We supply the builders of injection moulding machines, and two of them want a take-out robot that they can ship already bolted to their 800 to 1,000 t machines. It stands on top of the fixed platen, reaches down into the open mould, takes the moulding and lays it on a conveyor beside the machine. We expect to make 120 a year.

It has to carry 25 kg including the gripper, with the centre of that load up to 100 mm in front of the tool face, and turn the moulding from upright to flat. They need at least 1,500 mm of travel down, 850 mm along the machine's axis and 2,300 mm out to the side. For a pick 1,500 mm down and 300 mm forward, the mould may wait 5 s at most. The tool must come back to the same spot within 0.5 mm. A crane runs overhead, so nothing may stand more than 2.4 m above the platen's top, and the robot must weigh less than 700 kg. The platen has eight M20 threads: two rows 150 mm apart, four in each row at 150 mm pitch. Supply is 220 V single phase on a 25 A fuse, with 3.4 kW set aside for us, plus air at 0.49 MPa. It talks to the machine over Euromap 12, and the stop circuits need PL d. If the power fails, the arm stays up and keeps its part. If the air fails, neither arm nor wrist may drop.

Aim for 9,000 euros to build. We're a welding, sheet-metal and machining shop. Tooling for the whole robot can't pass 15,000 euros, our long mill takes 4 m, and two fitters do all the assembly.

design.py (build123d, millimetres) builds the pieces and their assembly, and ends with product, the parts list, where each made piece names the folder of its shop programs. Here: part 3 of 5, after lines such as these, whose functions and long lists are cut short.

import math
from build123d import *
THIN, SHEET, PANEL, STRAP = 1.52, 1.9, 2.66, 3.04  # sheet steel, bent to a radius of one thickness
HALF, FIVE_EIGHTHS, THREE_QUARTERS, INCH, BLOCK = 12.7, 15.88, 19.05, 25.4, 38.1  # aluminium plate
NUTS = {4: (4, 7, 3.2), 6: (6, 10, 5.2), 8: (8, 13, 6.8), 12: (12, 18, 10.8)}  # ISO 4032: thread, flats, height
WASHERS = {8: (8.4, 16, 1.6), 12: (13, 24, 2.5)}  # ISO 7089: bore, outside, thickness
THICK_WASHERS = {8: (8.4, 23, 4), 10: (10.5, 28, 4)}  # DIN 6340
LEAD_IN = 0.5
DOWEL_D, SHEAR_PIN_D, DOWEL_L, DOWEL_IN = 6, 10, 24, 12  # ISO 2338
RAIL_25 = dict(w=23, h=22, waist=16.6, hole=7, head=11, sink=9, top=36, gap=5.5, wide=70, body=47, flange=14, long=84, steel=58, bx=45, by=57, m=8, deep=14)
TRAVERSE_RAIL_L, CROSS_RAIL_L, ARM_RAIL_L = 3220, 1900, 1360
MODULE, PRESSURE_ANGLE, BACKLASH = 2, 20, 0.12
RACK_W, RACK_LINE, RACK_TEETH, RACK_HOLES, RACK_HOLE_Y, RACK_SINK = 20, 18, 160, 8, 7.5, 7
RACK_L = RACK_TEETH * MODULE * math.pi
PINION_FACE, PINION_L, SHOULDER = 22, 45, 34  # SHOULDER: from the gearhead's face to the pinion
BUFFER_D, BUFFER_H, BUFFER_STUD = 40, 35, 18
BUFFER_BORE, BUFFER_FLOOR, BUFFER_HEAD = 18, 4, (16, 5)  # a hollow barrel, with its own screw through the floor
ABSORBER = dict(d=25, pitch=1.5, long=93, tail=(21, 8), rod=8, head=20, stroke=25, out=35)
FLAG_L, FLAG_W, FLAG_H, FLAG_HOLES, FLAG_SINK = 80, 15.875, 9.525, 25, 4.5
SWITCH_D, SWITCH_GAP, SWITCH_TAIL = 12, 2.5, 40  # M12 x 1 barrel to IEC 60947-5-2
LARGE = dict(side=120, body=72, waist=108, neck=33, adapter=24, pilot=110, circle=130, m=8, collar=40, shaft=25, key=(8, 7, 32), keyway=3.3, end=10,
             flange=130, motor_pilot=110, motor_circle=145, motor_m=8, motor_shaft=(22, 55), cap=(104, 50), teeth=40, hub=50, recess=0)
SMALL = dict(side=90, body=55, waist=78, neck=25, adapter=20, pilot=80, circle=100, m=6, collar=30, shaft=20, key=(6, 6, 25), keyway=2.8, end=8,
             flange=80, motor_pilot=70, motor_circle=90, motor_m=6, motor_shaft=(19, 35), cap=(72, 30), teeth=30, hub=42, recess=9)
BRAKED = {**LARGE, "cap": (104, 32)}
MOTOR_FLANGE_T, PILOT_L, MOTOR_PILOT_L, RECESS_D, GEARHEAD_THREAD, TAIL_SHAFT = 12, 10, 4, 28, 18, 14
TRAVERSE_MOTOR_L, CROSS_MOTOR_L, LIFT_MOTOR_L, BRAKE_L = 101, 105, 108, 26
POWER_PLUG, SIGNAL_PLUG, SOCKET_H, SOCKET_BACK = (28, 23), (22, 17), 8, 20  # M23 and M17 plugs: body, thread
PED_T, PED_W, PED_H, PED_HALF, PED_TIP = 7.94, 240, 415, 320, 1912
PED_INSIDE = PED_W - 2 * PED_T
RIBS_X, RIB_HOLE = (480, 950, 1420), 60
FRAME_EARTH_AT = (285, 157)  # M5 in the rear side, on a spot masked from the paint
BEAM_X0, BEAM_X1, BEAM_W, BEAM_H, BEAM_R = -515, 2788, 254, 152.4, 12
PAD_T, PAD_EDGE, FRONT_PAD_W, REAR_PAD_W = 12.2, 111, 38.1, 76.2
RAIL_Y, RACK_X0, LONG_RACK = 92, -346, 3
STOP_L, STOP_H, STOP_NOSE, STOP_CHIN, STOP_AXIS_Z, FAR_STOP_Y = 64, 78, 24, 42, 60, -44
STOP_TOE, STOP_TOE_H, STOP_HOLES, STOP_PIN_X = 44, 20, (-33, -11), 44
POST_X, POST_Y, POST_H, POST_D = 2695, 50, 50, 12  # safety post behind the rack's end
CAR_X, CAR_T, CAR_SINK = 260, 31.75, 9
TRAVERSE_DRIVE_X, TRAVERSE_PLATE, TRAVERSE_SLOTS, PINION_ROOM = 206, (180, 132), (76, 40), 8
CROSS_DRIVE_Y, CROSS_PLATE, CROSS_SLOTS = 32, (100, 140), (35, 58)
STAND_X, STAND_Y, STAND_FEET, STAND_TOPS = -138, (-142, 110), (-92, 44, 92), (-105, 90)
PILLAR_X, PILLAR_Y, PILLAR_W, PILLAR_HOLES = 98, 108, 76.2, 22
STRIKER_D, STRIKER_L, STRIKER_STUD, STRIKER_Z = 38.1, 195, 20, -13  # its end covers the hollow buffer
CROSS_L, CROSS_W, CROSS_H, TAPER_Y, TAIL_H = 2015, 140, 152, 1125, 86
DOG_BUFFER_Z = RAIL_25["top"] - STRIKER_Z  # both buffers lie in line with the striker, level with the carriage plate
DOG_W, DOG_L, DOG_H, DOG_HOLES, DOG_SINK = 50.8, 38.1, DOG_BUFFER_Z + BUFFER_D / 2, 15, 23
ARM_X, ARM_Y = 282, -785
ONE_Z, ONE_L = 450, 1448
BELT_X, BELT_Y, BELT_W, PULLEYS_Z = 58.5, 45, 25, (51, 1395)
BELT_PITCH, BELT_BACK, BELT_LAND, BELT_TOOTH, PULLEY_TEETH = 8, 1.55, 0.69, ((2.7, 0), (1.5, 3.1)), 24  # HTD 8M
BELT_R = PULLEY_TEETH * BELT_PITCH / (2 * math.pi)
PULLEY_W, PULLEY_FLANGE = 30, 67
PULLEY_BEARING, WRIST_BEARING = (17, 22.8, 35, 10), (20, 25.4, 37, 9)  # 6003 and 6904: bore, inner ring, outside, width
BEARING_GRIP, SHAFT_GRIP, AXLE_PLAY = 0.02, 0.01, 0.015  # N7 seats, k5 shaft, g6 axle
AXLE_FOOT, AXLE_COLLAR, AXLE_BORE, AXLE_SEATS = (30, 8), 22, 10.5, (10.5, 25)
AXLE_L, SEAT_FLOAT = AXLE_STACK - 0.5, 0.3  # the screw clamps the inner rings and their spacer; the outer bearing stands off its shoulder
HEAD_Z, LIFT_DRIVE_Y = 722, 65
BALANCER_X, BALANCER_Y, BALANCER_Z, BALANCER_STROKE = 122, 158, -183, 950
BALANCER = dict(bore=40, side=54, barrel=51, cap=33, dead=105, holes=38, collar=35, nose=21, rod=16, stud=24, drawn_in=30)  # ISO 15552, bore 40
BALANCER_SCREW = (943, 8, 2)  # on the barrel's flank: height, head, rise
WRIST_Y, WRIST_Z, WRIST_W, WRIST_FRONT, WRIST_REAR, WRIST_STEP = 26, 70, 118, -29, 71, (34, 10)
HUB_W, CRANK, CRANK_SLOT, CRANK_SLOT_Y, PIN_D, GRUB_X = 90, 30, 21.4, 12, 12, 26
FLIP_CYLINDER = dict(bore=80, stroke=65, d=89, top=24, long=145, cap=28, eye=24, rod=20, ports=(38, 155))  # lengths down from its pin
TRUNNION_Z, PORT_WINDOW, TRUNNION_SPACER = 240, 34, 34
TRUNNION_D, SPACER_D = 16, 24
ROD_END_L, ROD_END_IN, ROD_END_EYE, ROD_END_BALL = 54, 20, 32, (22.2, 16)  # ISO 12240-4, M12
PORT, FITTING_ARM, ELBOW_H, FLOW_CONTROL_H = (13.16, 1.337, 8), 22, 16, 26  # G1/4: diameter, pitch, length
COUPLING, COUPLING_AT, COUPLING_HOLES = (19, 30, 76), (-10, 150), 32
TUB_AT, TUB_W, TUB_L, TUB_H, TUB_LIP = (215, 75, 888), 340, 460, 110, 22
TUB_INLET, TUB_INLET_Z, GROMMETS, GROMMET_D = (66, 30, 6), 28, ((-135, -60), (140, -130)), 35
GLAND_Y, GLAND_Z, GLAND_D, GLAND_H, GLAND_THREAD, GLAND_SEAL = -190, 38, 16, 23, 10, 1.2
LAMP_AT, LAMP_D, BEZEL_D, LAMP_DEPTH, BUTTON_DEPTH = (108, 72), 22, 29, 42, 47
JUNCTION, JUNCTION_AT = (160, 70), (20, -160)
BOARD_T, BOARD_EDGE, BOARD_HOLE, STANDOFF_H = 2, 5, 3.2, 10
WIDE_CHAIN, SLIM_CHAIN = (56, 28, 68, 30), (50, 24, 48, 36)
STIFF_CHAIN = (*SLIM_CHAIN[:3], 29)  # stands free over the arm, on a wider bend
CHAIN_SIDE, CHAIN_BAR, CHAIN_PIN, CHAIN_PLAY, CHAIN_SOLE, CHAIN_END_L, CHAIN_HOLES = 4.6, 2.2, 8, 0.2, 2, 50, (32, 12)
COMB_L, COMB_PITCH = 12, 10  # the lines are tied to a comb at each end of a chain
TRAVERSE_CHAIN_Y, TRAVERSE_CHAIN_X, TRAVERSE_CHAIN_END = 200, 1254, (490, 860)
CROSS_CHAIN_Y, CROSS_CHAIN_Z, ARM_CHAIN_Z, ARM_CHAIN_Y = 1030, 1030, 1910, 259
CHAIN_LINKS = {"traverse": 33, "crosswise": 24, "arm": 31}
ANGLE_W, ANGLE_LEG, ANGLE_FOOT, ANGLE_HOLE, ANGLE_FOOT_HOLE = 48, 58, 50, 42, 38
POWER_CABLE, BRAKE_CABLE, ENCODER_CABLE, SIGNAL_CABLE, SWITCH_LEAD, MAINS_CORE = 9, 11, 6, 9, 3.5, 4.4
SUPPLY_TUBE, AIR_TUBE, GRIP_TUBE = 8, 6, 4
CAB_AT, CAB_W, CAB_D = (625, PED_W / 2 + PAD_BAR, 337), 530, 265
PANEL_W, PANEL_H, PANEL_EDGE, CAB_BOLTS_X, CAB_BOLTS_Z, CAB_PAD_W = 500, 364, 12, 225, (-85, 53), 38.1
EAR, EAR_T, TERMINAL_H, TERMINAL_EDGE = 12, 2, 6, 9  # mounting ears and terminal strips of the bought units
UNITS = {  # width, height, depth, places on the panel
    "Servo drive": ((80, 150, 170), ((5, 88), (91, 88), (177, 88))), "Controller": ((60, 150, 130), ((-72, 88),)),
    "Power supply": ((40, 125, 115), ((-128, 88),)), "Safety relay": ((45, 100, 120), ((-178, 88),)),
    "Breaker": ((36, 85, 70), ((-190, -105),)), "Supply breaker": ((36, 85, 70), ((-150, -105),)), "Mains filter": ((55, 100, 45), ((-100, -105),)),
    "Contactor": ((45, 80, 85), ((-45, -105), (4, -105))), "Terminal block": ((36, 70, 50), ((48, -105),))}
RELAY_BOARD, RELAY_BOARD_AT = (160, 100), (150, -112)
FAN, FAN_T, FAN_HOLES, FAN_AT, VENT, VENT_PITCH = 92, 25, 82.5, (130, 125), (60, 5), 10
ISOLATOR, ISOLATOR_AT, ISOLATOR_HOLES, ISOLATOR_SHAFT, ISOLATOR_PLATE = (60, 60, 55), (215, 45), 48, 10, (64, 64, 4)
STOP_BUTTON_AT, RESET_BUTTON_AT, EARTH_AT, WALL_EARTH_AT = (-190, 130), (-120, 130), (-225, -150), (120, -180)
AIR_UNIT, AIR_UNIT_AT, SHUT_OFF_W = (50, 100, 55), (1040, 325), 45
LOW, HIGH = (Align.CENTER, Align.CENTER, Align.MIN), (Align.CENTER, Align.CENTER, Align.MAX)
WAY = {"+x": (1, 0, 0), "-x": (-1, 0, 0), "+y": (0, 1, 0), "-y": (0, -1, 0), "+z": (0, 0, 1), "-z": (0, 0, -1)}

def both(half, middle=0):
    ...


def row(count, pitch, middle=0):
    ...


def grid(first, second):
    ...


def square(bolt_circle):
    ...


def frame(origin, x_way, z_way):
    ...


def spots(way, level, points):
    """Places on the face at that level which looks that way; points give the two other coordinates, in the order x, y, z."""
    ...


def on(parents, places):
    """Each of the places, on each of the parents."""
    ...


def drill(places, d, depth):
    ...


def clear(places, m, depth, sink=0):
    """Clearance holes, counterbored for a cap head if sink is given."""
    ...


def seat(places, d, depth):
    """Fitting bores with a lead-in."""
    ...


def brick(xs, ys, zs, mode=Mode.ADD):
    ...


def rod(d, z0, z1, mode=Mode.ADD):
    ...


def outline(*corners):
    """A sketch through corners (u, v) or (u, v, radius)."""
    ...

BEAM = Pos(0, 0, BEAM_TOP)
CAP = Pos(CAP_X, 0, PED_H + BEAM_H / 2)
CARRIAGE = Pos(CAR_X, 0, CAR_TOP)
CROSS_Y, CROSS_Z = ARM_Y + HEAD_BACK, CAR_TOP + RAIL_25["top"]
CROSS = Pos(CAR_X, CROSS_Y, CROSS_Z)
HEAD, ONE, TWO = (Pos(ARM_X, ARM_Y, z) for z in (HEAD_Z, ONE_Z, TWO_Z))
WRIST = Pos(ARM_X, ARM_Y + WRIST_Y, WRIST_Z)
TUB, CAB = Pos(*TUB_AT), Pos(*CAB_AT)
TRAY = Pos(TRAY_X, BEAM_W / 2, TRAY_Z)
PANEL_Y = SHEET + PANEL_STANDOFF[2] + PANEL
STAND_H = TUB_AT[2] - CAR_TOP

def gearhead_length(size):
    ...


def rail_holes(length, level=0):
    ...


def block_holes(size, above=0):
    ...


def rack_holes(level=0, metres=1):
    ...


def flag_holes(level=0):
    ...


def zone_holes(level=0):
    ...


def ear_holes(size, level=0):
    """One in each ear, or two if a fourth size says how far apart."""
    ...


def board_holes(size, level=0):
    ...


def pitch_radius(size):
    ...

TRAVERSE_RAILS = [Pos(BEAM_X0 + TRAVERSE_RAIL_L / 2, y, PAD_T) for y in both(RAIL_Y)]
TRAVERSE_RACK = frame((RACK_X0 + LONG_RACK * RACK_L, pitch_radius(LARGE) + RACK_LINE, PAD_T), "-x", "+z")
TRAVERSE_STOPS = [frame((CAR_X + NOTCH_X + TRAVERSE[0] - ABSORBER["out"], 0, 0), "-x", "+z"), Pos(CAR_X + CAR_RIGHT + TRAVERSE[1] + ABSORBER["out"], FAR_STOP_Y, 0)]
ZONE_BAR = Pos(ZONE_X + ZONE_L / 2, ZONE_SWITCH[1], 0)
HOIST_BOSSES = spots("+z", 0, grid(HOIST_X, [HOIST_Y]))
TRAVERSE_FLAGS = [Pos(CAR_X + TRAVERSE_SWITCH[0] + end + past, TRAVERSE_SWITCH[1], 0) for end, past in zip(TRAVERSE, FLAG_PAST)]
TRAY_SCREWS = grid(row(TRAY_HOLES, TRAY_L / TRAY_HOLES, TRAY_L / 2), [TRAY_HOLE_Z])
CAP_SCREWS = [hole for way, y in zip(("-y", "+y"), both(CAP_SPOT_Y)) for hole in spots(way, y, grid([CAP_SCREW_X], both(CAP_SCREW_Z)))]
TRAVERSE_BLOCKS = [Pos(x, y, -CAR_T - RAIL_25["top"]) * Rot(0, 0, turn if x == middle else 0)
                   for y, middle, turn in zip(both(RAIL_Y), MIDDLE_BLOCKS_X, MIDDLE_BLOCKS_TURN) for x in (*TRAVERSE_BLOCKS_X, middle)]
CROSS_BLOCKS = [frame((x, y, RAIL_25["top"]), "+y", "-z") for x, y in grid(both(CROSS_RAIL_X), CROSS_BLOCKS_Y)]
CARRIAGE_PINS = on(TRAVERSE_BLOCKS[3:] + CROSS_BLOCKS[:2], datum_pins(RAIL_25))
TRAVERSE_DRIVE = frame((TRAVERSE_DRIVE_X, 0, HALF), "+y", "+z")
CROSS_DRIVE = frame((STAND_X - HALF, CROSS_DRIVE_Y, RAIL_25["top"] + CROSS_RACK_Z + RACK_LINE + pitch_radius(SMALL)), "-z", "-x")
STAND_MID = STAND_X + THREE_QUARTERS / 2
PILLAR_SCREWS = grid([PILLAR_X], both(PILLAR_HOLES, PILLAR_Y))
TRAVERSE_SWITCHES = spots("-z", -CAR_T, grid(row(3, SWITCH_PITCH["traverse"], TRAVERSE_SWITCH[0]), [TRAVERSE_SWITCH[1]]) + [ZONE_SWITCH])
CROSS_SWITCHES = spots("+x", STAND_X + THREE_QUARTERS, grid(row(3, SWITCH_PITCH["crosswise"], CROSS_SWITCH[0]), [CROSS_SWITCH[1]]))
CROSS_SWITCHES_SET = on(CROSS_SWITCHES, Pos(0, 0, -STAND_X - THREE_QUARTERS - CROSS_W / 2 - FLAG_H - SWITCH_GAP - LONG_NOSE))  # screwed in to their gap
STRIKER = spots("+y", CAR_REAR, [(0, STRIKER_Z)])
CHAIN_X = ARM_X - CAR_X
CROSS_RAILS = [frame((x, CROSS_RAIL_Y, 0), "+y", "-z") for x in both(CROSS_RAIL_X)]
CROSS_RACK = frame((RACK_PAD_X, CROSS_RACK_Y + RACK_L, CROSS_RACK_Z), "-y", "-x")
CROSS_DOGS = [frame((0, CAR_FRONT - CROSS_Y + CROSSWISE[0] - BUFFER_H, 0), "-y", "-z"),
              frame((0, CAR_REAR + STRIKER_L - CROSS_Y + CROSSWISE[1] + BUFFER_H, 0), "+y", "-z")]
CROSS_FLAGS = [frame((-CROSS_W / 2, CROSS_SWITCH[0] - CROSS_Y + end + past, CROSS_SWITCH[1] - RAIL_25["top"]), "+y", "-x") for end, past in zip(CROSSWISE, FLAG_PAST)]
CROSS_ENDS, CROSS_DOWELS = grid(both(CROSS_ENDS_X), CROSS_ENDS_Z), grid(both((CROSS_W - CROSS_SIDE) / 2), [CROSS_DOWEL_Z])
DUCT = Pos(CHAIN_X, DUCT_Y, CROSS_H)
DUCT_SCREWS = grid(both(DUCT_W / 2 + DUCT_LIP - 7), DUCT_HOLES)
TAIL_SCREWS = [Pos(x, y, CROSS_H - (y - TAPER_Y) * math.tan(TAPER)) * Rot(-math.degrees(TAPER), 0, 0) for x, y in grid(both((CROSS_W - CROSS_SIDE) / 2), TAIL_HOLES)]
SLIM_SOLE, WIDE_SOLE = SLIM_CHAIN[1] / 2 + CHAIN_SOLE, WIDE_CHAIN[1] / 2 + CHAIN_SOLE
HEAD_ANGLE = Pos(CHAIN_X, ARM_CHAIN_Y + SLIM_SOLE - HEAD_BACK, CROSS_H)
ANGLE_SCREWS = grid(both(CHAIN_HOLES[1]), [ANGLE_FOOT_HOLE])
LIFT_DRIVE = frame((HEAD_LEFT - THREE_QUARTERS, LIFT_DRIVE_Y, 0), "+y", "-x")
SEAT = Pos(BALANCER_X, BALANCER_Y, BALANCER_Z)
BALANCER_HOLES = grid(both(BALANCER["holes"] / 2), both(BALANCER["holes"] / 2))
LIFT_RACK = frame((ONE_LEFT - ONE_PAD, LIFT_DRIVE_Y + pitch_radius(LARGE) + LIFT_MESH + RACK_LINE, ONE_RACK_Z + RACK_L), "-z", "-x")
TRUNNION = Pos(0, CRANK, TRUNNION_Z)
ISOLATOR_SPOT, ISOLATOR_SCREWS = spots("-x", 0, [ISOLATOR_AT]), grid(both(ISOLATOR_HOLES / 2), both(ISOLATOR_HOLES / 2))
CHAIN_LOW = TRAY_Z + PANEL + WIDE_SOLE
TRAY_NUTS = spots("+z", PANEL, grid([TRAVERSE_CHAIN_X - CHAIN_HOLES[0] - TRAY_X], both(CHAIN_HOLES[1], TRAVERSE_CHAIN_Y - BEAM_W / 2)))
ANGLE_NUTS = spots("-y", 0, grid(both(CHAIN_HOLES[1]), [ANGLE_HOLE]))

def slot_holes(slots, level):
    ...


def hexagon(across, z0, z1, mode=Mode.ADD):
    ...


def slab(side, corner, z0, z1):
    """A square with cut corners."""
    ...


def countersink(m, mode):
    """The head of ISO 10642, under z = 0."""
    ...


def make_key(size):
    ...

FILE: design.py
def make_buffer():
    with BuildPart() as barrel:
        rod(BUFFER_D, 0, BUFFER_H)
        fillet(barrel.edges().sort_by(Axis.Z)[-1], BUFFER_D / 5)
        rod(BUFFER_BORE, BUFFER_FLOOR, BUFFER_H, Mode.SUBTRACT)
        rod(8.1, 0, BUFFER_FLOOR, Mode.SUBTRACT)
    return barrel.part


def make_absorber():
    size, (tail, tail_l) = ABSORBER, ABSORBER["tail"]
    with BuildPart() as body:
        rod(size["d"], tail_l - size["long"], 0)
        rod(tail, -size["long"], 0)
        rod(size["rod"] + 0.1, -2 * size["stroke"], 0, Mode.SUBTRACT)
    return body.part


def make_absorber_plunger():
    size = ABSORBER
    with BuildPart() as plunger:
        rod(size["rod"], -size["stroke"], size["stroke"])
        rod(size["head"], size["stroke"], size["out"])
        chamfer(plunger.edges().sort_by(Axis.Z)[-1], 1)
    return plunger.part


# ======================================================================== Guides and drives, bought

def rail_section(size, play=0):
    w, n, h = size["w"] / 2 + play, size["waist"] / 2 + play, size["h"]
    half = [(w, -play), (w, 0.45 * h + play), (n, 0.58 * h + play), (n, 0.68 * h - play), (w, 0.8 * h - play), (w, 0.95 * h + play), (w - 0.05 * h, h + play)]
    return Plane.YZ * outline(*half, *[(-u, v) for u, v in half[::-1]])


def make_rail(size, length):
    with BuildPart() as rail:
        extrude(rail_section(size), length / 2, both=True)
        drill(rail_holes(length, size["h"]), size["hole"], size["h"])
        drill(rail_holes(length, size["h"]), size["head"], size["sink"])
    return rail.part


def make_ball_block(size):
    with BuildPart() as block:
        brick(both(size["long"] / 2), both(size["body"] / 2 - 0.5), (size["gap"], size["top"] - 1))
        brick(both(size["steel"] / 2), both(size["body"] / 2), (size["gap"], size["top"]))
        brick(both(size["steel"] / 2), both(size["wide"] / 2), (size["top"] - size["flange"], size["top"]))
        with Locations(*spots("+x", size["long"] / 2, [(0, size["top"] - 6)])):
            rod(6, 0, 8)  # grease nipple
        extrude(rail_section(size, 0.05), size["long"], both=True, mode=Mode.SUBTRACT)
        drill(block_holes(size), size["m"], size["deep"])
    return block.part


def make_rack(metres=1):
    pitch, lean, tip, root = math.pi * MODULE, math.tan(math.radians(PRESSURE_ANGLE)), MODULE, -1.25 * MODULE
    teeth = [((k + 0.5) * pitch + side * (pitch / 4 - h * lean), RACK_LINE + h)
             for k in range(metres * RACK_TEETH) for side, h in ((-1, root), (-1, tip), (1, tip), (1, root))]
    with BuildPart() as rack:
        with BuildSketch():
            Polygon((0, 0), (metres * RACK_L, 0), (metres * RACK_L, RACK_LINE + root), *teeth[::-1], (0, RACK_LINE + root), align=None)
        extrude(amount=RACK_W)
        clear(rack_holes(RACK_W, metres), 6, RACK_W, RACK_SINK)
    return rack.part


def shaft_end(size):
    return -SHOULDER - PINION_L + size["recess"] + 1


def key_seat(size):
    return frame((size["shaft"] / 2 + size["keyway"] - 0.3 - size["key"][1], 0, (shaft_end(size) - SHOULDER) / 2), "+z", "+x")


def gearhead_holes(size):
    return spots("-z", 0, square(size["circle"])) + spots("+z", gearhead_length(size), square(size["motor_circle"]))


def gearhead_output(size, play=0, mode=Mode.ADD):
    rod(size["collar"] + 2 * play, -SHOULDER, size["body"] / 3, mode)
    rod(size["pilot"] - 20 + 2 * play, size["body"] / 3 - play, size["body"] + play, mode)  # planet carriers


def gearhead_input(size, play=0, mode=Mode.ADD):
    rod(size["collar"] + 16 + 2 * play, size["body"] + 1 - play, size["body"] + 15 + play, mode)
    rod(size["collar"] + 2 * play, size["body"] + 1 - 20 * play, gearhead_length(size) - MOTOR_PILOT_L - 2 + 20 * play, mode)


def make_gearhead(size):
    length = gearhead_length(size)
    with BuildPart() as case:
        rod(size["pilot"] - 0.04, -PILOT_L, 0)
        slab(size["side"], 8, 0, size["body"])
        rod(size["waist"], size["body"], length - size["adapter"])
        slab(size["flange"], 5, length - size["adapter"], length)
        gearhead_output(size, 0.05, Mode.SUBTRACT)
        gearhead_input(size, 0.05, Mode.SUBTRACT)
        seat([Pos(0, 0, length)], size["motor_pilot"], MOTOR_PILOT_L + 1)
        drill(gearhead_holes(size), size["m"], GEARHEAD_THREAD)
        drill(spots("-y", -size["flange"] / 2, [(12, length - size["adapter"] / 2)]), 10, 8)  # plugged way to the hub's clamp screw
    return case.part


def make_gearhead_output(size):
    with BuildPart() as output:
        gearhead_output(size)
        rod(size["shaft"] - 0.02, shaft_end(size), -SHOULDER)
        chamfer(output.edges().sort_by(Axis.Z)[0], LEAD_IN)
        add(key_seat(size) * make_key(size), mode=Mode.SUBTRACT)
        drill([Pos(0, 0, size["body"])], TAIL_SHAFT + 0.2, size["body"] / 3 + 0.5)
        rod(size["end"], shaft_end(size), shaft_end(size) + 2 * size["end"], Mode.SUBTRACT)
    return output.part


def make_gearhead_input(size):
    d, length = size["motor_shaft"]
    with BuildPart() as hub:
        gearhead_input(size)
        rod(TAIL_SHAFT, 2 * size["body"] / 3, size["body"] + 1)  # sun wheel
        with Locations((0, 0, gearhead_length(size))):
            rod(d, -length - 0.5, 0, Mode.SUBTRACT)
            brick((0, d / 2 + 2.8), both(3), (-length, 0), Mode.SUBTRACT)  # DIN 6885
    return hub.part


def power_socket(size, length):
    return frame((size["flange"] / 2 + 2, 0, length - SOCKET_BACK), "+z", "+x")


def signal_socket(size):
    return frame((size["cap"][0] / 2 + 2, 0, size["cap"][1] / 2), "+z", "+x")


def socket(place, plug):
    with Locations(place):
        rod(plug[0], -6, 0)
        rod(plug[1], 0, SOCKET_H)


def motor_section(size):
    """A square, notched at the corners for the flange screws and fluted along its sides."""
    half, notch = size["flange"] / 2, size["motor_circle"] / math.sqrt(8) - size["motor_m"] - 1
    with BuildSketch() as section:
        Rectangle(2 * half, 2 * half)
        with Locations(*grid(both(half), both(half))):
            RectangleRounded(2 * (half - notch), 2 * (half - notch), size["motor_m"], mode=Mode.SUBTRACT)
        with PolarLocations(half, 4):
            with GridLocations(0, notch / 2.2, 1, 4):
                Rectangle(4, 3, mode=Mode.SUBTRACT)
    return section.sketch


def motor_rotor(size, length, play=0, mode=Mode.ADD):
    d, front = size["motor_shaft"]
    rod(d + 2 * play, -front, length, mode)
    rod(size["flange"] / 2 + 20 * play, 2 * MOTOR_FLANGE_T - play, length - MOTOR_FLANGE_T + play, mode)


def make_stator(size, length):
    with BuildPart() as stator:
        rod(size["motor_pilot"] - 0.04, -MOTOR_PILOT_L, 0)
        slab(size["flange"], 5, 0, MOTOR_FLANGE_T)
        extrude(motor_section(size), length)
        socket(power_socket(size, length), POWER_PLUG)
        motor_rotor(size, length, 0.05, Mode.SUBTRACT)
        clear(spots("+z", MOTOR_FLANGE_T, square(size["motor_circle"])), size["motor_m"], MOTOR_FLANGE_T)
    return stator.part


def make_rotor(size, length, brake=0):
    with BuildPart() as rotor:
        motor_rotor(size, length)
        brick((0, size["motor_shaft"][0] / 2 + 2.5), both(3), (2 - size["motor_shaft"][1], -2 * MOTOR_PILOT_L))  # key
        rod(TAIL_SHAFT, length, length + brake + 10)
        rod(size["cap"][0] / 2, length + brake + 10, length + brake + 12)  # code disc
    return rotor.part

def make_brake():
    with BuildPart() as brake:
        extrude(motor_section(LARGE), BRAKE_L)
        rod(TAIL_SHAFT + 0.1, 0, BRAKE_L, Mode.SUBTRACT)
    return brake.part


def make_encoder(size):
    d, height = size["cap"]
    with BuildPart() as encoder:
        rod(d, 0, height)
        fillet(encoder.edges().sort_by(Axis.Z)[-1], 6)
        socket(signal_socket(size), SIGNAL_PLUG)
        rod(d - 12, 0, height - 12, Mode.SUBTRACT)
    return encoder.part


def plug_mouth(plug):
    return frame((1.2 * plug[0], 0, SOCKET_H + plug[0] / 2), "+z", "+x")


def make_plug(plug):
    with BuildPart() as elbow:
        rod(plug[0], 0, SOCKET_H + plug[0] + 2)
        fillet(elbow.edges().sort_by(Axis.Z)[-1], 4)
        with Locations(plug_mouth(plug)):
            rod(0.7 * plug[0], -1.2 * plug[0], 0)
        rod(plug[1], 0, SOCKET_H, Mode.SUBTRACT)
    return elbow.part


def belt_tooth(play=0):
    """The corners of one tooth, on a pitch line through the origin, pointing to -x."""
    half = [(-BELT_LAND - depth + (-play if depth else play), width + play) for width, depth in BELT_TOOTH]
    return [(u, -v) for u, v in half] + half[::-1]


def make_belt():
    # Cut from the roll, so that it can be threaded in; its ends butt in the clamp on the second stage, six teeth each. Drawn closed
    span = PULLEYS_Z[1] - PULLEYS_Z[0]
    run = [Pos(BELT_R, y) for y in row(span // BELT_PITCH, BELT_PITCH)]
    turn = [Pos(0, span / 2) * Rot(0, 0, a) * Pos(BELT_R, 0) for a in row(PULLEY_TEETH // 2, 360 / PULLEY_TEETH, 90)]
    with BuildPart() as belt:
        with BuildSketch():
            SlotCenterToCenter(span, 2 * (BELT_R + BELT_BACK), rotation=90)
            Polygon(*[(tooth * Pos(corner)).position for tooth in on([Pos(), Rot(0, 0, 180)], run + turn) for corner in belt_tooth()], align=None, mode=Mode.SUBTRACT)
        extrude(amount=BELT_W / 2, both=True)
    return belt.part


def make_pulley():
    near, far, groove = AXLE_SEATS[0], AXLE_SEATS[0] + PULLEY_W, outline(*belt_tooth(0.2))
    with BuildPart() as pulley:
        with BuildSketch(Plane.XY.offset(near)):
            Circle(BELT_R - BELT_LAND)
            with PolarLocations(BELT_R, PULLEY_TEETH, 180 / PULLEY_TEETH):
                add(groove, mode=Mode.SUBTRACT)
        extrude(amount=PULLEY_W)
        rod(PULLEY_FLANGE, near, near + 1.5)
        rod(PULLEY_FLANGE, far - 1.5, far)
        rod(PULLEY_BEARING[2] - 4, near, far, Mode.SUBTRACT)
        seat(spots("-z", near, [(0, 0)]), PULLEY_BEARING[2] - BEARING_GRIP, PULLEY_BEARING[3])
        seat([Pos(0, 0, far)], PULLEY_BEARING[2] - BEARING_GRIP, far - AXLE_SEATS[1] + SEAT_FLOAT)
    return pulley.part


# ======================================================================== Air parts, bought

BALANCER_L = BALANCER["dead"] + BALANCER_STROKE
BALANCER_ROD = HEAD_Z + BALANCER_Z - ONE_Z  # from the front face to the rod's shoulder
BALANCER_PORTS = [frame((0, BALANCER["side"] / 2, z), "-z", "+y") for z in (-BALANCER["cap"] / 2, BALANCER["cap"] / 2 - BALANCER_L)]
FLIP_END = -FLIP_CYLINDER["top"] - FLIP_CYLINDER["long"]
FLIP_TIP = -TRUNNION_Z - CRANK + ROD_END_L - ROD_END_IN
FLIP_PORTS = spots("+x", FLIP_CYLINDER["d"] / 2 - 2, [(0, -z) for z in FLIP_CYLINDER["ports"]])


def make_balancer():
    size, cap = BALANCER, BALANCER["cap"]
    with BuildPart() as body:
        rod(size["collar"] - 0.1, 0, size["nose"])
        slab(size["side"], 3, -cap, 0)
        slab(size["barrel"], 6, cap - BALANCER_L, -cap)
        slab(size["side"], 3, -BALANCER_L, cap - BALANCER_L)
        with Locations(*spots("-x", -size["barrel"] / 2, [(0, -BALANCER_SCREW[0])])):
            rod(BALANCER_SCREW[1], 0, BALANCER_SCREW[2])
            hexagon(3, 0, BALANCER_SCREW[2], Mode.SUBTRACT)
        rod(size["bore"], cap - BALANCER_L, -cap, Mode.SUBTRACT)
        rod(size["rod"] + 0.1, -cap, size["nose"], Mode.SUBTRACT)
        drill(spots("+z", 0, BALANCER_HOLES) + spots("-z", -BALANCER_L, BALANCER_HOLES), 6, 16)
        drill(BALANCER_PORTS, PORT[0], PORT[2] + 2)
    return body.part


def make_balancer_rod():
    size = BALANCER
    back = size["cap"] - BALANCER_L + BALANCER_ROD - size["drawn_in"]
    with BuildPart() as piston:
        rod(size["bore"] - 0.1, back, back + size["dead"] - 2 * size["cap"])
        rod(size["rod"], back, BALANCER_ROD)
        rod(12, BALANCER_ROD, BALANCER_ROD + size["stud"])
    return piston.part


def make_flip_cylinder():
    size = FLIP_CYLINDER
    with BuildPart() as body:
        rod(size["d"] - 3, FLIP_END, -size["top"])
        rod(size["d"], FLIP_END + size["cap"] + 2, -size["top"] - size["cap"] - 2)
        rod(size["d"], FLIP_END, FLIP_END + size["cap"])
        rod(size["d"], -size["top"] - size["cap"], -size["top"])
        with BuildSketch(Plane.YZ):
            with Locations((0, -size["top"] / 2)):
                SlotCenterToCenter(size["top"], 2 * TRUNNION_D, rotation=90)
            Circle(TRUNNION_D / 2, mode=Mode.SUBTRACT)
        extrude(amount=size["eye"] / 2, both=True)
        rod(size["bore"], FLIP_END + size["cap"], -size["top"] - size["cap"], Mode.SUBTRACT)
        rod(size["rod"] + 0.1, FLIP_END, FLIP_END + size["cap"], Mode.SUBTRACT)
        drill(on(FLIP_PORTS, Pos(0, 0, 2)), 21, 2)
        drill(FLIP_PORTS, PORT[0], PORT[2] + 2)
    return body.part


def make_flip_rod():
    size = FLIP_CYLINDER
    spare = size["stroke"] / 2 - CRANK  # at each end, where the stop screws hold the piston off its caps
    with BuildPart() as piston:
        rod(size["bore"] - 0.1, FLIP_END + size["cap"] + spare, spare - size["top"] - size["cap"] - size["stroke"])
        rod(size["rod"], FLIP_TIP, FLIP_END + size["cap"] + spare)
        rod(12, FLIP_TIP, FLIP_TIP + ROD_END_IN + 5, Mode.SUBTRACT)
    return piston.part


def make_rod_end():
    with BuildPart() as eye:
        Cylinder(ROD_END_EYE / 2, PIN_D, rotation=(90, 0, 0))
        rod(11, -ROD_END_EYE * 0.6, 0)
        rod(12, -ROD_END_L, -ROD_END_EYE * 0.6)
        Sphere(ROD_END_BALL[0] / 2 + 0.05, rotation=(90, 0, 0), mode=Mode.SUBTRACT)
    return eye.part


def make_rod_end_ball():
    d, width = ROD_END_BALL
    with BuildPart() as ball:
        Sphere(d / 2, rotation=(90, 0, 0))
        Box(2 * d, width, 2 * d, mode=Mode.INTERSECT)
        Cylinder(PIN_D / 2, width, rotation=(90, 0, 0), mode=Mode.SUBTRACT)
    return ball.part


def fitting_mouth(height):
    return frame((FITTING_ARM, 0, height), "+z", "+x")


def make_fitting(height, knob=0, tube=AIR_TUBE):
    """A push-in elbow; with a knob, a flow control."""
    with BuildPart() as fitting:
        rod(PORT[0], -PORT[2], 0)
        hexagon(17, 0, 7)
        rod(15, 7, height + 8)
        if knob:
            rod(10, height + 8, height + 8 + knob)
        with Locations(fitting_mouth(height)):
            rod(tube + 6, -FITTING_ARM, 0)
            rod(tube - 2, -FITTING_ARM - 1, 0, Mode.SUBTRACT)
        rod(tube - 1, -PORT[2], height + 4, Mode.SUBTRACT)
    return fitting.part


def make_silencer():
    with BuildPart() as silencer:
        add(make_fitting(22))
        with Locations(fitting_mouth(22)):
            rod(26, -4, 60)
    return silencer.part


def make_reed_switch():
    d = FLIP_CYLINDER["d"]
    with BuildPart() as switch:
        rod(d + 1.6, -4, 4)
        brick(both(5), (-d / 2 - 8, 0), both(13))
        rod(d, -13, 13, Mode.SUBTRACT)
    return switch.part


COUPLING_PORTS = spots("+x", COUPLING[1] / 2 + 4, grid(row(5, 11), [COUPLING[0] / 2]))


def make_tool_coupling():
    with BuildPart() as block:
        Box(*COUPLING[1:], COUPLING[0], align=LOW)
        with Locations(*COUPLING_PORTS, *spots("+z", COUPLING[0] + 4, grid([0], row(5, 11)))):
            rod(9, -4, 0)
        clear(spots("+z", COUPLING[0], grid([0], both(COUPLING_HOLES))), 4, COUPLING[0])
    return block.part


# ======================================================================== Electric parts, bought

def make_switch(nose):
    with BuildPart() as switch:
        rod(SWITCH_D, -SWITCH_TAIL, nose)
    return switch.part


def make_unit(size, ribs=0):
    """A case with two mounting ears and a terminal strip at each end of its front; ribs divide it into stations or fins."""
    width, height, depth = size
    with BuildPart() as case:
        Box(min(width, 30), height + 2 * EAR, EAR_T, align=LOW)
        Box(width, height, depth - TERMINAL_H, align=LOW)
        with Locations(*grid([0], both(height / 2 - TERMINAL_EDGE))):
            Box(width - 4, 12, depth, align=LOW)
        if ribs:
            with Locations(*[(x, 0, depth - TERMINAL_H) for x in row(ribs, width / (ribs + 1))]):
                Box(2, height - 4 * TERMINAL_EDGE, 8, mode=Mode.SUBTRACT)
        clear(ear_holes(size, EAR_T), 4, EAR_T)
    return case.part


def make_connector(size):
    with BuildPart() as housing:
        Box(size[0], size[1] + 2 * EAR, EAR_T, align=LOW)
        with BuildSketch():
            RectangleRounded(*size[:2], 5)
        extrude(amount=size[2])
        with BuildSketch(Plane.XY.offset(size[2])):
            RectangleRounded(size[0] - 6, size[1] - 6, 2)
        extrude(amount=-size[2] / 2, mode=Mode.SUBTRACT)
        clear(ear_holes(size, EAR_T), 4, EAR_T)
    return housing.part


def make_air_unit():
    width, height, depth = AIR_UNIT
    with BuildPart() as unit:
        Box(width, height + 2 * EAR, EAR_T, align=LOW)
        Box(width, height / 3, depth, align=LOW)
        with Locations(frame((0, 0, depth / 2 + 2), "+x", "-y")):
            rod(0.8 * width, -height / 2, 0)  # bowl
            rod(0.6 * width, 0, height / 2)  # knob
        rod(0.6 * width, depth, depth + 12)  # gauge
        with Locations((-(width + SHUT_OFF_W) / 2, 0, 0)):
            Box(SHUT_OFF_W, height / 3, depth, align=LOW)  # shut-off and soft-start valve
            Box(SHUT_OFF_W - 10, 8, depth + 16, align=LOW)
        clear(ear_holes(AIR_UNIT, EAR_T), 4, EAR_T)
    return unit.part


def make_isolator():
    with BuildPart() as switch:
        with Locations((0, 0, -SHEET)):
            Box(*ISOLATOR, align=HIGH)
        rod(ISOLATOR_SHAFT, -SHEET, 10)
        drill(spots("+z", -SHEET, ISOLATOR_SCREWS), 4, 10)
    return switch.part


def make_isolator_handle():
    with BuildPart() as handle:
        Box(*ISOLATOR_PLATE, align=LOW)
        rod(ISOLATOR_HOLES, 0, 16)
        Box(ISOLATOR_HOLES - 4, 10, 34, align=LOW)
        drill(spots("+y", 5, [(12, 25)]), 8, 10)  # for a padlock
        rod(ISOLATOR_SHAFT, 0, 11, Mode.SUBTRACT)
        clear(spots("+z", ISOLATOR_PLATE[2], ISOLATOR_SCREWS), 4, ISOLATOR_PLATE[2])
    return handle.part


def make_fan():
    with BuildPart() as fan:
        with BuildSketch():
            RectangleRounded(FAN, FAN, 4)
            Circle(FAN / 2 - 2, mode=Mode.SUBTRACT)
            Circle(FAN / 5)
        extrude(amount=FAN_T)
        with PolarLocations(FAN / 3, 4, 45):
            Box(FAN / 3, 4, 3, align=LOW)  # struts
        with Locations((0, 0, FAN_T / 2 + 2)):
            with PolarLocations(0.31 * FAN, 7):
                Box(0.28 * FAN, 24, 1.5, rotation=(40, 0, 0))
        drill(spots("+z", FAN_T, grid(both(FAN_HOLES / 2), both(FAN_HOLES / 2))), 4.3, FAN_T)
    return fan.part


def make_panel_body(collar, depth):
    """The body of a lamp or button for a 22 mm hole."""
    with BuildPart() as body:
        rod(LAMP_D, -depth, 0)
        rod(BEZEL_D, 0, collar)
    return body.part


def make_panel_head(d, z0, z1):
    with BuildPart() as head:
        rod(d, z0, z1)
        fillet(head.edges().sort_by(Axis.Z)[-1], d / 5)
    return head.part


def make_gland():
    with BuildPart() as gland:
        rod(GLAND_D + 2, 5.5, GLAND_H)
        fillet(gland.edges().sort_by(Axis.Z)[-1], 3)
        rod(GLAND_D, -GLAND_THREAD, 0)
        hexagon(19, 0, 5.5)
        hexagon(19, 9, 16)
        rod(POWER_CABLE + 0.4, -GLAND_THREAD, GLAND_H, Mode.SUBTRACT)
    return gland.part


def make_grommet():
    with BuildPart() as grommet:
        rod(GROMMET_D, -2, 0)
        rod(GROMMET_D + 7, 0, 2.2)
        rod(GROMMET_D + 7, -4.2, -2)
        rod(GROMMET_D - 7, -4.2, 2.2, Mode.SUBTRACT)
    return grommet.part


def make_window_grommet():
    width, height, radius = TUB_INLET
    with BuildPart() as grommet:
        for rim, z0, z1, mode in ((0, -2, 0, Mode.ADD), (3, 0, 2.2, Mode.ADD), (3, -4.2, -2, Mode.ADD), (-2.5, -4.2, 2.2, Mode.SUBTRACT)):
            with BuildSketch(Plane.XY.offset(z0)):
                RectangleRounded(width + 2 * rim, height + 2 * rim, radius + rim)
            extrude(amount=z1 - z0, mode=mode)
    return grommet.part


# ======================================================================== Cable chains, bought

def chain_cheeks(size, x, pins):
    """The two side plates at a hinge: the inner ones with pins, which reach on to +x, or the outer ones with bores."""
    height, width, plate = size[1], size[2], (CHAIN_SIDE - CHAIN_PLAY) / 2
    near = width / 2 - (CHAIN_SIDE if pins else plate)
    with Locations(frame((x, 0, 0), "+x", "+y"), frame((x, 0, 0), "+x", "-y")):
        rod(height, near, near + plate)
        brick((0, (height / 2 + 1) * (1 if pins else -1)), both(height / 2), (near, near + plate))
        rod(CHAIN_PIN + (0 if pins else 2 * CHAIN_PLAY), near, width / 2, Mode.ADD if pins else Mode.SUBTRACT)


def make_chain_link(size):
    pitch, height, width, _ = size
    with BuildPart() as link:
        brick((height / 2 + 1, pitch - height / 2 - 1), both(width / 2), both(height / 2))
        brick((0, pitch), both(width / 2 - CHAIN_SIDE), both(height / 2 - CHAIN_BAR), Mode.SUBTRACT)
        chain_cheeks(size, 0, True)
        chain_cheeks(size, pitch, False)
    return link.part


def chain_end_holes(size, pins):
    return spots("+z", CHAIN_BAR - size[1] / 2, grid([CHAIN_HOLES[0] * (1 if pins else -1)], both(CHAIN_HOLES[1])))


def make_chain_end(size, pins):
    height, width, way = size[1], size[2], 1 if pins else -1
    with BuildPart() as end:
        brick((way * (height / 2 + 1), way * CHAIN_END_L), both(width / 2), (-height / 2 - CHAIN_SOLE, height / 2))
        brick((0, way * CHAIN_END_L), both(width / 2 - CHAIN_SIDE), (CHAIN_BAR - height / 2, height / 2), Mode.SUBTRACT)
        for y in row(width // COMB_PITCH, COMB_PITCH):
            brick((way * CHAIN_END_L, way * (CHAIN_END_L + COMB_L)), both(COMB_PITCH / 4, y), (-height / 2, CHAIN_BAR - height / 2))
        chain_cheeks(size, 0, pins)
        clear(chain_end_holes(size, pins), 5, height)
        with Locations(*chain_end_holes(size, pins)):
            countersink(5, Mode.SUBTRACT)
    return end.part


# ======================================================================== The lie of the cable chains

class Chain:
    """A chain that leaves start along its x axis and curls toward its z axis, through the angle turn, to reach end."""

    def __init__(self, name, size, start, end, turn, skew=0):
        self.name, self.size, self.start, self.end, self.turn, self.skew = name, size, start, end, turn, skew
        self.links = [f"{name} chain {k + 1}" for k in range(CHAIN_LINKS[name])]
        self.places, place = [], start
        for bend in self.bends():
            self.places.append(place * Rot(0, -bend, 0))
            place = self.places[-1] * Pos(size[0], 0, 0)

    def headings(self, middle, length):
        """Of each link, with a bow of that many links about that middle."""
        def share(t):
            u = min(1, max(0, t))
            return u * u / 2 + self.skew * (u * u / 2 - u ** 3 / 3) + max(0, t - 1)
        return [self.turn * length * (share((k + 1 - middle) / length + 0.5) - share((k - middle) / length + 0.5)) for k in range(len(self.links))]

    def reach(self, middle, length):
        return sum(self.size[0] * complex(math.cos(math.radians(h)), math.sin(math.radians(h))) for h in self.headings(middle, length))

    def bends(self, shift=(0, 0, 0)):
        """The angle at each hinge, with the far end shifted."""
        aim = (self.start.inverse() * Pos(*shift) * self.end).position
        length = aim.Z * math.pi / 2 / self.size[0]
        middle = (len(self.links) + aim.X / self.size[0]) / 2
        for _ in range(12):
            now = self.reach(middle, length)
            miss, a, b = complex(aim.X, aim.Z) - now, (self.reach(middle + 0.01, length) - now) * 100, (self.reach(middle, length + 0.01) - now) * 100
            middle, length = middle + (miss / b).imag / (a / b).imag, length + (miss / a).imag / (b / a).imag
        headings = self.headings(middle, length)
        return [b - a for a, b in zip([0] + headings, headings)]


TRAVERSE_CHAIN = Chain("traverse", WIDE_CHAIN, Pos(TRAVERSE_CHAIN_X, TRAVERSE_CHAIN_Y, CHAIN_LOW),
                       frame((TRAVERSE_CHAIN_END[0], TRAVERSE_CHAIN_Y, TRAVERSE_CHAIN_END[1]), "-x", "+z"), 172)
CROSS_CHAIN = Chain("crosswise", SLIM_CHAIN, CROSS * frame((CHAIN_X, CROSS_CHAIN_Y, CROSS_H + SLIM_SOLE), "+y", "+z"),
                    frame((ARM_X, TUB_AT[1] + TUB_L / 2 + ANGLE_HOLE + CHAIN_HOLES[0], CROSS_CHAIN_Z), "-y", "+z"), 180)
ARM_CHAIN = Chain("arm", STIFF_CHAIN, frame((ARM_X, ARM_Y + SLIM_SOLE, ARM_CHAIN_Z), "+z", "+y"),
                  frame((ARM_X, ARM_Y + ARM_CHAIN_Y, CROSS_Z + CROSS_H + ANGLE_HOLE + CHAIN_HOLES[0]), "-z", "-y"), 186, 0.45)
CHAINS = [(TRAVERSE_CHAIN, "frame", "carriage"), (CROSS_CHAIN, "crosswise beam", "carriage"), (ARM_CHAIN, "second stage", "crosswise beam")]


# ======================================================================== Assembly, step by step

# Screws and nuts on the moving axes, and the arm's shock absorber, are set with medium threadlocker.
# A rail that has no ledge is tightened while its blocks are run along it.
PLACES, LINKS, JOINS = {}, {"frame": []}, []
FLIPPED = Rot(180, 0, 0)


def fit(link, piece, places, *joins):
    """Enters copies of a piece in the parts list and gives their names; joins are (other copy, kind)."""
    places, known = on(Pos(), places), PLACES.setdefault(piece, [])
    names = [f"{piece}-{len(known) + k + 1}" for k in range(len(places))]
    known += places
    LINKS.setdefault(link, []).extend(names)
    JOINS.extend([name, *join] for name in names for join in joins)
    return names


def last(piece):
    return f"{piece}-{len(PLACES[piece])}"


def point(place, *local):
    return [round(v, 3) for v in (place * Pos(*local)).position]


def heading(place, way="+z"):
    return [round(v, 6) for v in (place * Pos(*WAY[way])).position - place.position]


def put(names, way="+z", travel=200):
    return [{"put": names, "from": WAY[way] if isinstance(way, str) else way, "travel": travel}]


def group(name, steps, way="+z", travel=400, path=None):
    return [{"group": name, "steps": steps}, {"put": ["@" + name], "path": path} if path else put(["@" + name], way, travel)[0]]


def insert(link, piece, places, *joins, way="+z", travel=70):
    """Puts each copy in along its own axis."""
    steps = {}
    for name, place in zip(fit(link, piece, places, *joins), on(Pos(), places)):
        steps.setdefault(tuple(heading(place, way)), []).append(name)
    return [step for axis, names in steps.items() for step in put(names, axis, travel)]


def screws(link, size, places, head="Cap"):
    return insert(link, f"{head} screw {size}", places, travel=int(size.split("x")[1]) + 2)


def sheet_screws(link, places):
    return screws(link, "M4x8", places, "Button")


def clinched(link, piece, place, wall, *joins, **sizes):
    """A sheet-metal piece and the nuts that are pressed into its far side."""
    steps = put(fit(link, piece, place, *joins))
    for size, holes in sizes.items():
        for hole in on(place, holes):
            steps += insert(link, f"Clinch nut {size}", hole * Pos(0, 0, -wall) * FLIPPED, (last(piece), "press"), travel=40)
    return steps


def earth_stud(link, place):
    """The ring lug of an earth lead lies between its two nuts; it is not drawn"""
    return screws(link, "M4x10", place, "Button") + [step for z in (0, NUTS[4][2]) for step in insert(link, "Nut M4", on(place, Pos(0, 0, -SHEET - z) * FLIPPED), travel=12)]


def rails(link, piece, size, length, places, screw):
    return insert(link, piece, places) + screws(link, screw, on(places, rail_holes(length, size["h"] - size["sink"])))


def rack(link, piece, place, screw, metres=1):
    return insert(link, piece, place) + screws(link, screw, on(place, rack_holes(RACK_W - RACK_SINK, metres)))


def flags(link, places):
    return insert(link, "Flag", places) + screws(link, "M4x12", on(places, flag_holes(FLAG_H - FLAG_SINK)))


def switch_nuts(link, places, wall):
    """They lock the switches' gap, on the side that a spanner reaches."""
    return insert(link, "Switch nut", on(places, Pos(0, 0, -wall) * FLIPPED), travel=SWITCH_TAIL - wall + 2)


def buffers(link, places):
    return [put(fit(link, "Buffer stud", place) + fit(link, "Buffer", place), heading(place), BUFFER_STUD + 2)[0] for place in places]


def absorbers(link, places, way):
    return [put(fit(link, "Shock absorber", place) + fit(link, "Absorber plunger", place), heading(place, way), ABSORBER["long"] + ABSORBER["out"])[0] for place in places]


def pinned(link, piece, place, pin, holes, way):
    """A piece with pins pressed into it."""
    steps = put(fit(link, piece, place))
    return group(last(piece).lower(), steps + pins(link, pin, on(place, holes), last(piece)), way, 60)


def pins(link, pin, holes, holder):
    return insert(link, pin, on(holes, Pos(0, 0, -DOWEL_IN)), (holder, "press"))


def units(link, piece, size, places):
    return insert(link, piece, places, travel=260) + screws(link, "M4x8", on(places, ear_holes(size, EAR_T)))


def board(link, piece, size, place):
    return (insert(link, "Standoff", on(place, board_holes(size))) + insert(link, piece, place * Pos(0, 0, STANDOFF_H))
            + screws(link, "M3x6", on(place, board_holes(size, STANDOFF_H + BOARD_T))))


def chain_end(link, chain, pins):
    place, kind = chain.end if pins else chain.start, "Wide" if chain.size is WIDE_CHAIN else "Slim"
    return insert(link, f"{kind} chain {'pin' if pins else 'bore'} end", place) + screws(link, "M5x10", on(place, chain_end_holes(chain.size, pins)), "Countersunk")


def chain_links(chain):
    kind = {WIDE_CHAIN: "Wide", SLIM_CHAIN: "Slim", STIFF_CHAIN: "Stiff"}[chain.size]
    return [{"put": fit(link, f"{kind} chain link", place), "in_place": "threaded"} for link, place in zip(chain.links, chain.places)]


class Drive:
    """Servo motor, gearhead and pinion of one axis. The sockets look toward the angle clock, and the plugs toward the angle outlet."""

    def __init__(self, axis, link, size, place, rack, length, clock, outlets, brake=0):
        self.axis, self.link, self.size, self.place, self.length, self.brake = axis, link, size, place, length, brake
        self.name, self.kind = axis.capitalize(), "Small" if size is SMALL else "Large"
        self.shaft = place * Rot(0, 0, math.degrees((place.inverse() * rack).position.Y / pitch_radius(size)))
        self.hub = place * Rot(0, 0, clock)
        self.motor = self.hub * Pos(0, 0, gearhead_length(size))
        self.encoder = self.motor * Pos(0, 0, length + brake)
        self.power, self.signal = self.motor * power_socket(size, length) * Rot(0, 0, outlets[0]), self.encoder * signal_socket(size) * Rot(0, 0, outlets[1])

    def gearhead(self):
        return put(fit(self.link, f"{self.name} gearhead", self.place) + fit(f"{self.axis} pinion", f"{self.name} gearhead output", self.shaft)
                   + fit(f"{self.axis} rotor", f"{self.name} gearhead input", self.hub), heading(self.place))

    def pinion(self, teeth_first=False):
        link, size, out = f"{self.axis} pinion", self.size, heading(self.place, "-z")
        end = self.shaft * Pos(0, 0, shaft_end(size) - 1) * FLIPPED
        wheel = self.shaft * (Pos(0, 0, -SHOULDER) * FLIPPED if teeth_first else Pos(0, 0, -SHOULDER - PINION_L))
        return (insert(link, f"{self.kind} key", self.shaft * key_seat(size)) + put(fit(link, f"{self.kind} pinion", wheel), out)
                + insert(link, f"Thick washer M{size['end']}", end) + screws(link, f"M{size['end']}x{2 * size['end']}", end * Pos(0, 0, THICK_WASHERS[size["end"]][2]), "Button"))

    def servo(self):
        parts = (fit(self.link, f"{self.name} stator", self.motor) + fit(self.link, f"{self.name} encoder", self.encoder)
                 + fit(f"{self.axis} rotor", f"{self.name} rotor", self.motor))
        if self.brake:
            parts += fit(self.link, f"{self.name} brake", self.motor * Pos(0, 0, self.length))
        return put(parts, heading(self.place)) + screws(self.link, f"M{self.size['motor_m']}x25", on(self.motor, spots("+z", MOTOR_FLANGE_T, square(self.size["motor_circle"]))))

    def plugs(self):
        return insert(self.link, "Power plug", self.power, travel=SOCKET_H + 2) + insert(self.link, "Encoder plug", self.signal, travel=SOCKET_H + 2)

    def on_slotted_plate(self, slots):
        size, holes = self.size, on(self.place, slot_holes(slots, 0))
        bench = (put(fit(self.link, f"{self.name} gearhead plate", self.place)) + self.gearhead()
                 + screws(self.link, f"M{size['m']}x20", on(self.place, spots("-z", size["m"] + 0.5 - HALF, square(size["circle"])))) + self.pinion() + self.servo())
        return (group(f"{self.axis} drive", bench, heading(self.place)) + insert(self.link, "Washer M8", holes, travel=20)
                + screws(self.link, "M8x30", on(holes, Pos(0, 0, WASHERS[8][2]))) + self.plugs())


TRAVERSE_SERVO = Drive("traverse", "carriage", LARGE, CARRIAGE * TRAVERSE_DRIVE, BEAM * TRAVERSE_RACK, TRAVERSE_MOTOR_L, 180, (-50, 90))
CROSS_SERVO = Drive("crosswise", "carriage", SMALL, CARRIAGE * CROSS_DRIVE, CROSS * CROSS_RACK, CROSS_MOTOR_L, 180, (180, 130))
LIFT_SERVO = Drive("lift", "crosswise beam", BRAKED, HEAD * LIFT_DRIVE, ONE * LIFT_RACK, LIFT_MOTOR_L, -90, (-90, -90), BRAKE_L)
SERVOS = [TRAVERSE_SERVO, CROSS_SERVO, LIFT_SERVO]
PANEL_AT = {name: on(CAB, spots("+y", PANEL_Y, places)) for name, (_, places) in UNITS.items()}
RELAY_PLACE, JUNCTION_PLACE = CAB * spots("+y", PANEL_Y, [RELAY_BOARD_AT])[0], TUB * Pos(*JUNCTION_AT, SHEET)
AIR_UNIT_PLACE = frame((AIR_UNIT_AT[0], PED_W / 2, AIR_UNIT_AT[1]), "+x", "+y")  # bowl down
FRAME_EARTH = spots("+y", PED_W / 2, [FRAME_EARTH_AT])[0]
BUTTON, RESET = on(CAB, spots("+y", CAB_D + SHEET, [STOP_BUTTON_AT, RESET_BUTTON_AT]))
LAMP, ISOLATOR_PLACE = TUB * spots("+x", TUB_W / 2, [LAMP_AT])[0], CAB * Pos(-CAB_W / 2, 0, 0) * ISOLATOR_SPOT[0]
BALANCER_PLACE = HEAD * SEAT * frame((0, 0, 0), "-x", "-z")
CRANK_PIN = WRIST * frame((0, CRANK, -CRANK), "+y", "-z")
FLOW_CONTROLS = [WRIST * TRUNNION * port * Rot(0, 0, turn) for port, turn in zip(FLIP_PORTS, (135, 150))]
BALANCER_ELBOW = BALANCER_PLACE * BALANCER_PORTS[0]
COUPLING_PLACE = WRIST * spots("-x", -WRIST_W / 2, [COUPLING_AT])[0]


def build_frame(link="frame"):
    foot, front, belly, beam = [(f"{name}-1", "weld") for name in ("Foot", "Pedestal front", "Belly", "Traverse beam")]
    rear, post, stops = ("Pedestal rear-1", "weld"), BEAM * Pos(POST_X, POST_Y, PAD_T), on(BEAM, TRAVERSE_STOPS)
    return [
        {"put": fit(link, "Foot", Pos())},
        *put(fit(link, "Pedestal front", Pos(0, -PED_INSIDE / 2, 0), foot)),
        *put(fit(link, "Belly", Pos(), foot, front)),
        *put(fit(link, "Bulkhead", [Pos(x, 0, PED_H) for x in (-PED_HALF, -PED_T / 2)], foot, front)),
        *put([fit(link, f"{name} rib", Pos(x, 0, PED_H), front, rear)[0] for name, x in zip(("Inner", "Middle", "Outer"), RIBS_X)]),
        *put(fit(link, "Pedestal rear", Pos(0, PED_W / 2, 0), foot, belly, ("Bulkhead-1", "weld"), ("Bulkhead-2", "weld")), "+y"),
        *put(fit(link, "Traverse beam", BEAM, front, rear, belly, ("Bulkhead-1", "weld"))),
        *put(fit(link, "Beam end", Pos(BEAM_X0, 0, PED_H + BEAM_H / 2), beam), "-x"),
        *put(fit(link, "Front pad", BEAM, beam) + fit(link, "Rear pad", BEAM, beam)),
        *put(fit(link, "Outer front pad", BEAM, beam) + fit(link, "Outer rear pad", BEAM, beam)),
        *put(fit(link, "Hoist boss", on(BEAM, HOIST_BOSSES), beam)),
        *put(fit(link, "Cabinet pad", [CAB * Pos(x, 0, 0) for x in both(CAB_BOLTS_X)], rear), "+y"),
        *rails(link, "Traverse rail", RAIL_25, TRAVERSE_RAIL_L, on(BEAM, TRAVERSE_RAILS), "M6x20"),
        *rack(link, "Long rack", BEAM * TRAVERSE_RACK, "M6x20", LONG_RACK),
        *flags(link, on(BEAM, TRAVERSE_FLAGS)),
        *insert(link, "Zone bar", BEAM * ZONE_BAR),
        *screws(link, "M4x12", on(BEAM * ZONE_BAR, zone_holes(FLAG_H - FLAG_SINK))),
        *group("tray", clinched(link, "Chain tray", TRAY, PANEL, M5=TRAY_NUTS) + chain_end(link, TRAVERSE_CHAIN, False), "+y"),
        *screws(link, "M6x12", on(TRAY, spots("+y", PANEL, TRAY_SCREWS))),
        *put(fit(link, "End cap", CAP), "+x"),
        *screws(link, "M5x12", on(CAP, CAP_SCREWS), "Button"),
        *build_carriage(),
        *[step for stop in stops for step in pinned(link, "Traverse stop", stop, "Shear pin", spots("-z", 0, [(STOP_PIN_X, 0)]), "+z")],
        *screws(link, "M10x30", on(stops, spots("+z", STOP_TOE_H, grid(STOP_HOLES, [0])))),
        *absorbers(link, on(stops, spots("-x", 0, [(0, STOP_AXIS_Z)])), "-z"),
        *insert(link, "Absorber nut", on(stops, spots("+x", STOP_L, [(0, STOP_AXIS_Z)]))),
        *insert(link, "Safety post", post),
        *screws(link, "M6x60", post * Pos(0, 0, POST_H))]

def build_carriage(link="carriage"):
    under, over = on(CARRIAGE, TRAVERSE_BLOCKS), on(CARRIAGE, CROSS_BLOCKS)
    return group("carriage", [
        *put(fit(link, "Carriage plate", CARRIAGE)),
        *pins(link, "Dowel", on(CARRIAGE, CARRIAGE_PINS), "Carriage plate-1"),
        *put(fit(link, "Crosswise block", over)),
        *screws(link, "M8x35", on(over, block_holes(RAIL_25, CAR_T - CAR_SINK))),
        *put(fit(link, "Motor stand", CARRIAGE * Pos(STAND_MID, 0, 0)) + fit(link, "Pillar", CARRIAGE * Pos(PILLAR_X, PILLAR_Y, 0))),
        *screws(link, "M8x40", on(CARRIAGE, spots("-z", CAR_SINK - CAR_T, grid([STAND_MID], STAND_FEET)))),
        *screws(link, "M6x35", on(CARRIAGE, spots("-z", CAR_SINK - CAR_T, PILLAR_SCREWS))),
        *put(fit(link, "Traverse block", under), "-z"),
        *insert(link, "Cap screw M8x35", on(under, block_holes(RAIL_25, CAR_T - CAR_SINK)), travel=STAND_H + 50),
        *insert(link, "Long switch", on(CARRIAGE, TRAVERSE_SWITCHES + CROSS_SWITCHES_SET), travel=SWITCH_TAIL + 2),
        *switch_nuts(link, on(CARRIAGE, TRAVERSE_SWITCHES), CAR_T),
        *switch_nuts(link, on(CARRIAGE, CROSS_SWITCHES), THREE_QUARTERS)], "-x", 1200)


def build_crosswise(link="crosswise beam"):
    dogs = on(CROSS, CROSS_DOGS)
    return [
        *group("crosswise beam", [
            *put(fit(link, "Crosswise beam", CROSS)),
            *rails(link, "Crosswise rail", RAIL_25, CROSS_RAIL_L, on(CROSS, CROSS_RAILS), "M6x25"),
            *rack(link, "Rack", CROSS * CROSS_RACK, "M6x25"),
            *flags(link, on(CROSS, CROSS_FLAGS)),
            *pins(link, "Dowel", on(CROSS, spots("-y", 0, CROSS_DOWELS)), "Crosswise beam-1"),
            *put(fit(link, "Tail cover", CROSS * Pos(0, CROSS_L, 0))),
            *sheet_screws(link, on(on(CROSS, TAIL_SCREWS), Pos(0, 0, THIN))),
            *chain_end(link, CROSS_CHAIN, False),
            *put(fit(link, "Cable duct", CROSS * DUCT)),
            *sheet_screws(link, on(CROSS * DUCT, spots("+z", THIN, DUCT_SCREWS))),
            *group("head angle", clinched(link, "Chain angle", CROSS * HEAD_ANGLE, STRAP, M5=ANGLE_NUTS)),
            *sheet_screws(link, on(CROSS * HEAD_ANGLE, spots("+z", STRAP, ANGLE_SCREWS))),
            *chain_end(link, ARM_CHAIN, True)], "+y", 900),
        *insert(link, "Crosswise stop", dogs, travel=30),
        *screws(link, "M8x60", on(dogs, spots("+z", DOG_H - DOG_SINK, grid([DOG_L / 2], both(DOG_HOLES))))),
        *buffers(link, on(dogs, spots("-x", 0, [(0, DOG_BUFFER_Z)]))),
        *insert("carriage", "Striker stud", on(on(CARRIAGE, STRIKER), Pos(0, 0, STRIKER_STUD))),
        *insert("carriage", "Striker", on(CARRIAGE, STRIKER)),
        *TRAVERSE_SERVO.on_slotted_plate(TRAVERSE_SLOTS),
        *CROSS_SERVO.on_slotted_plate(CROSS_SLOTS)]
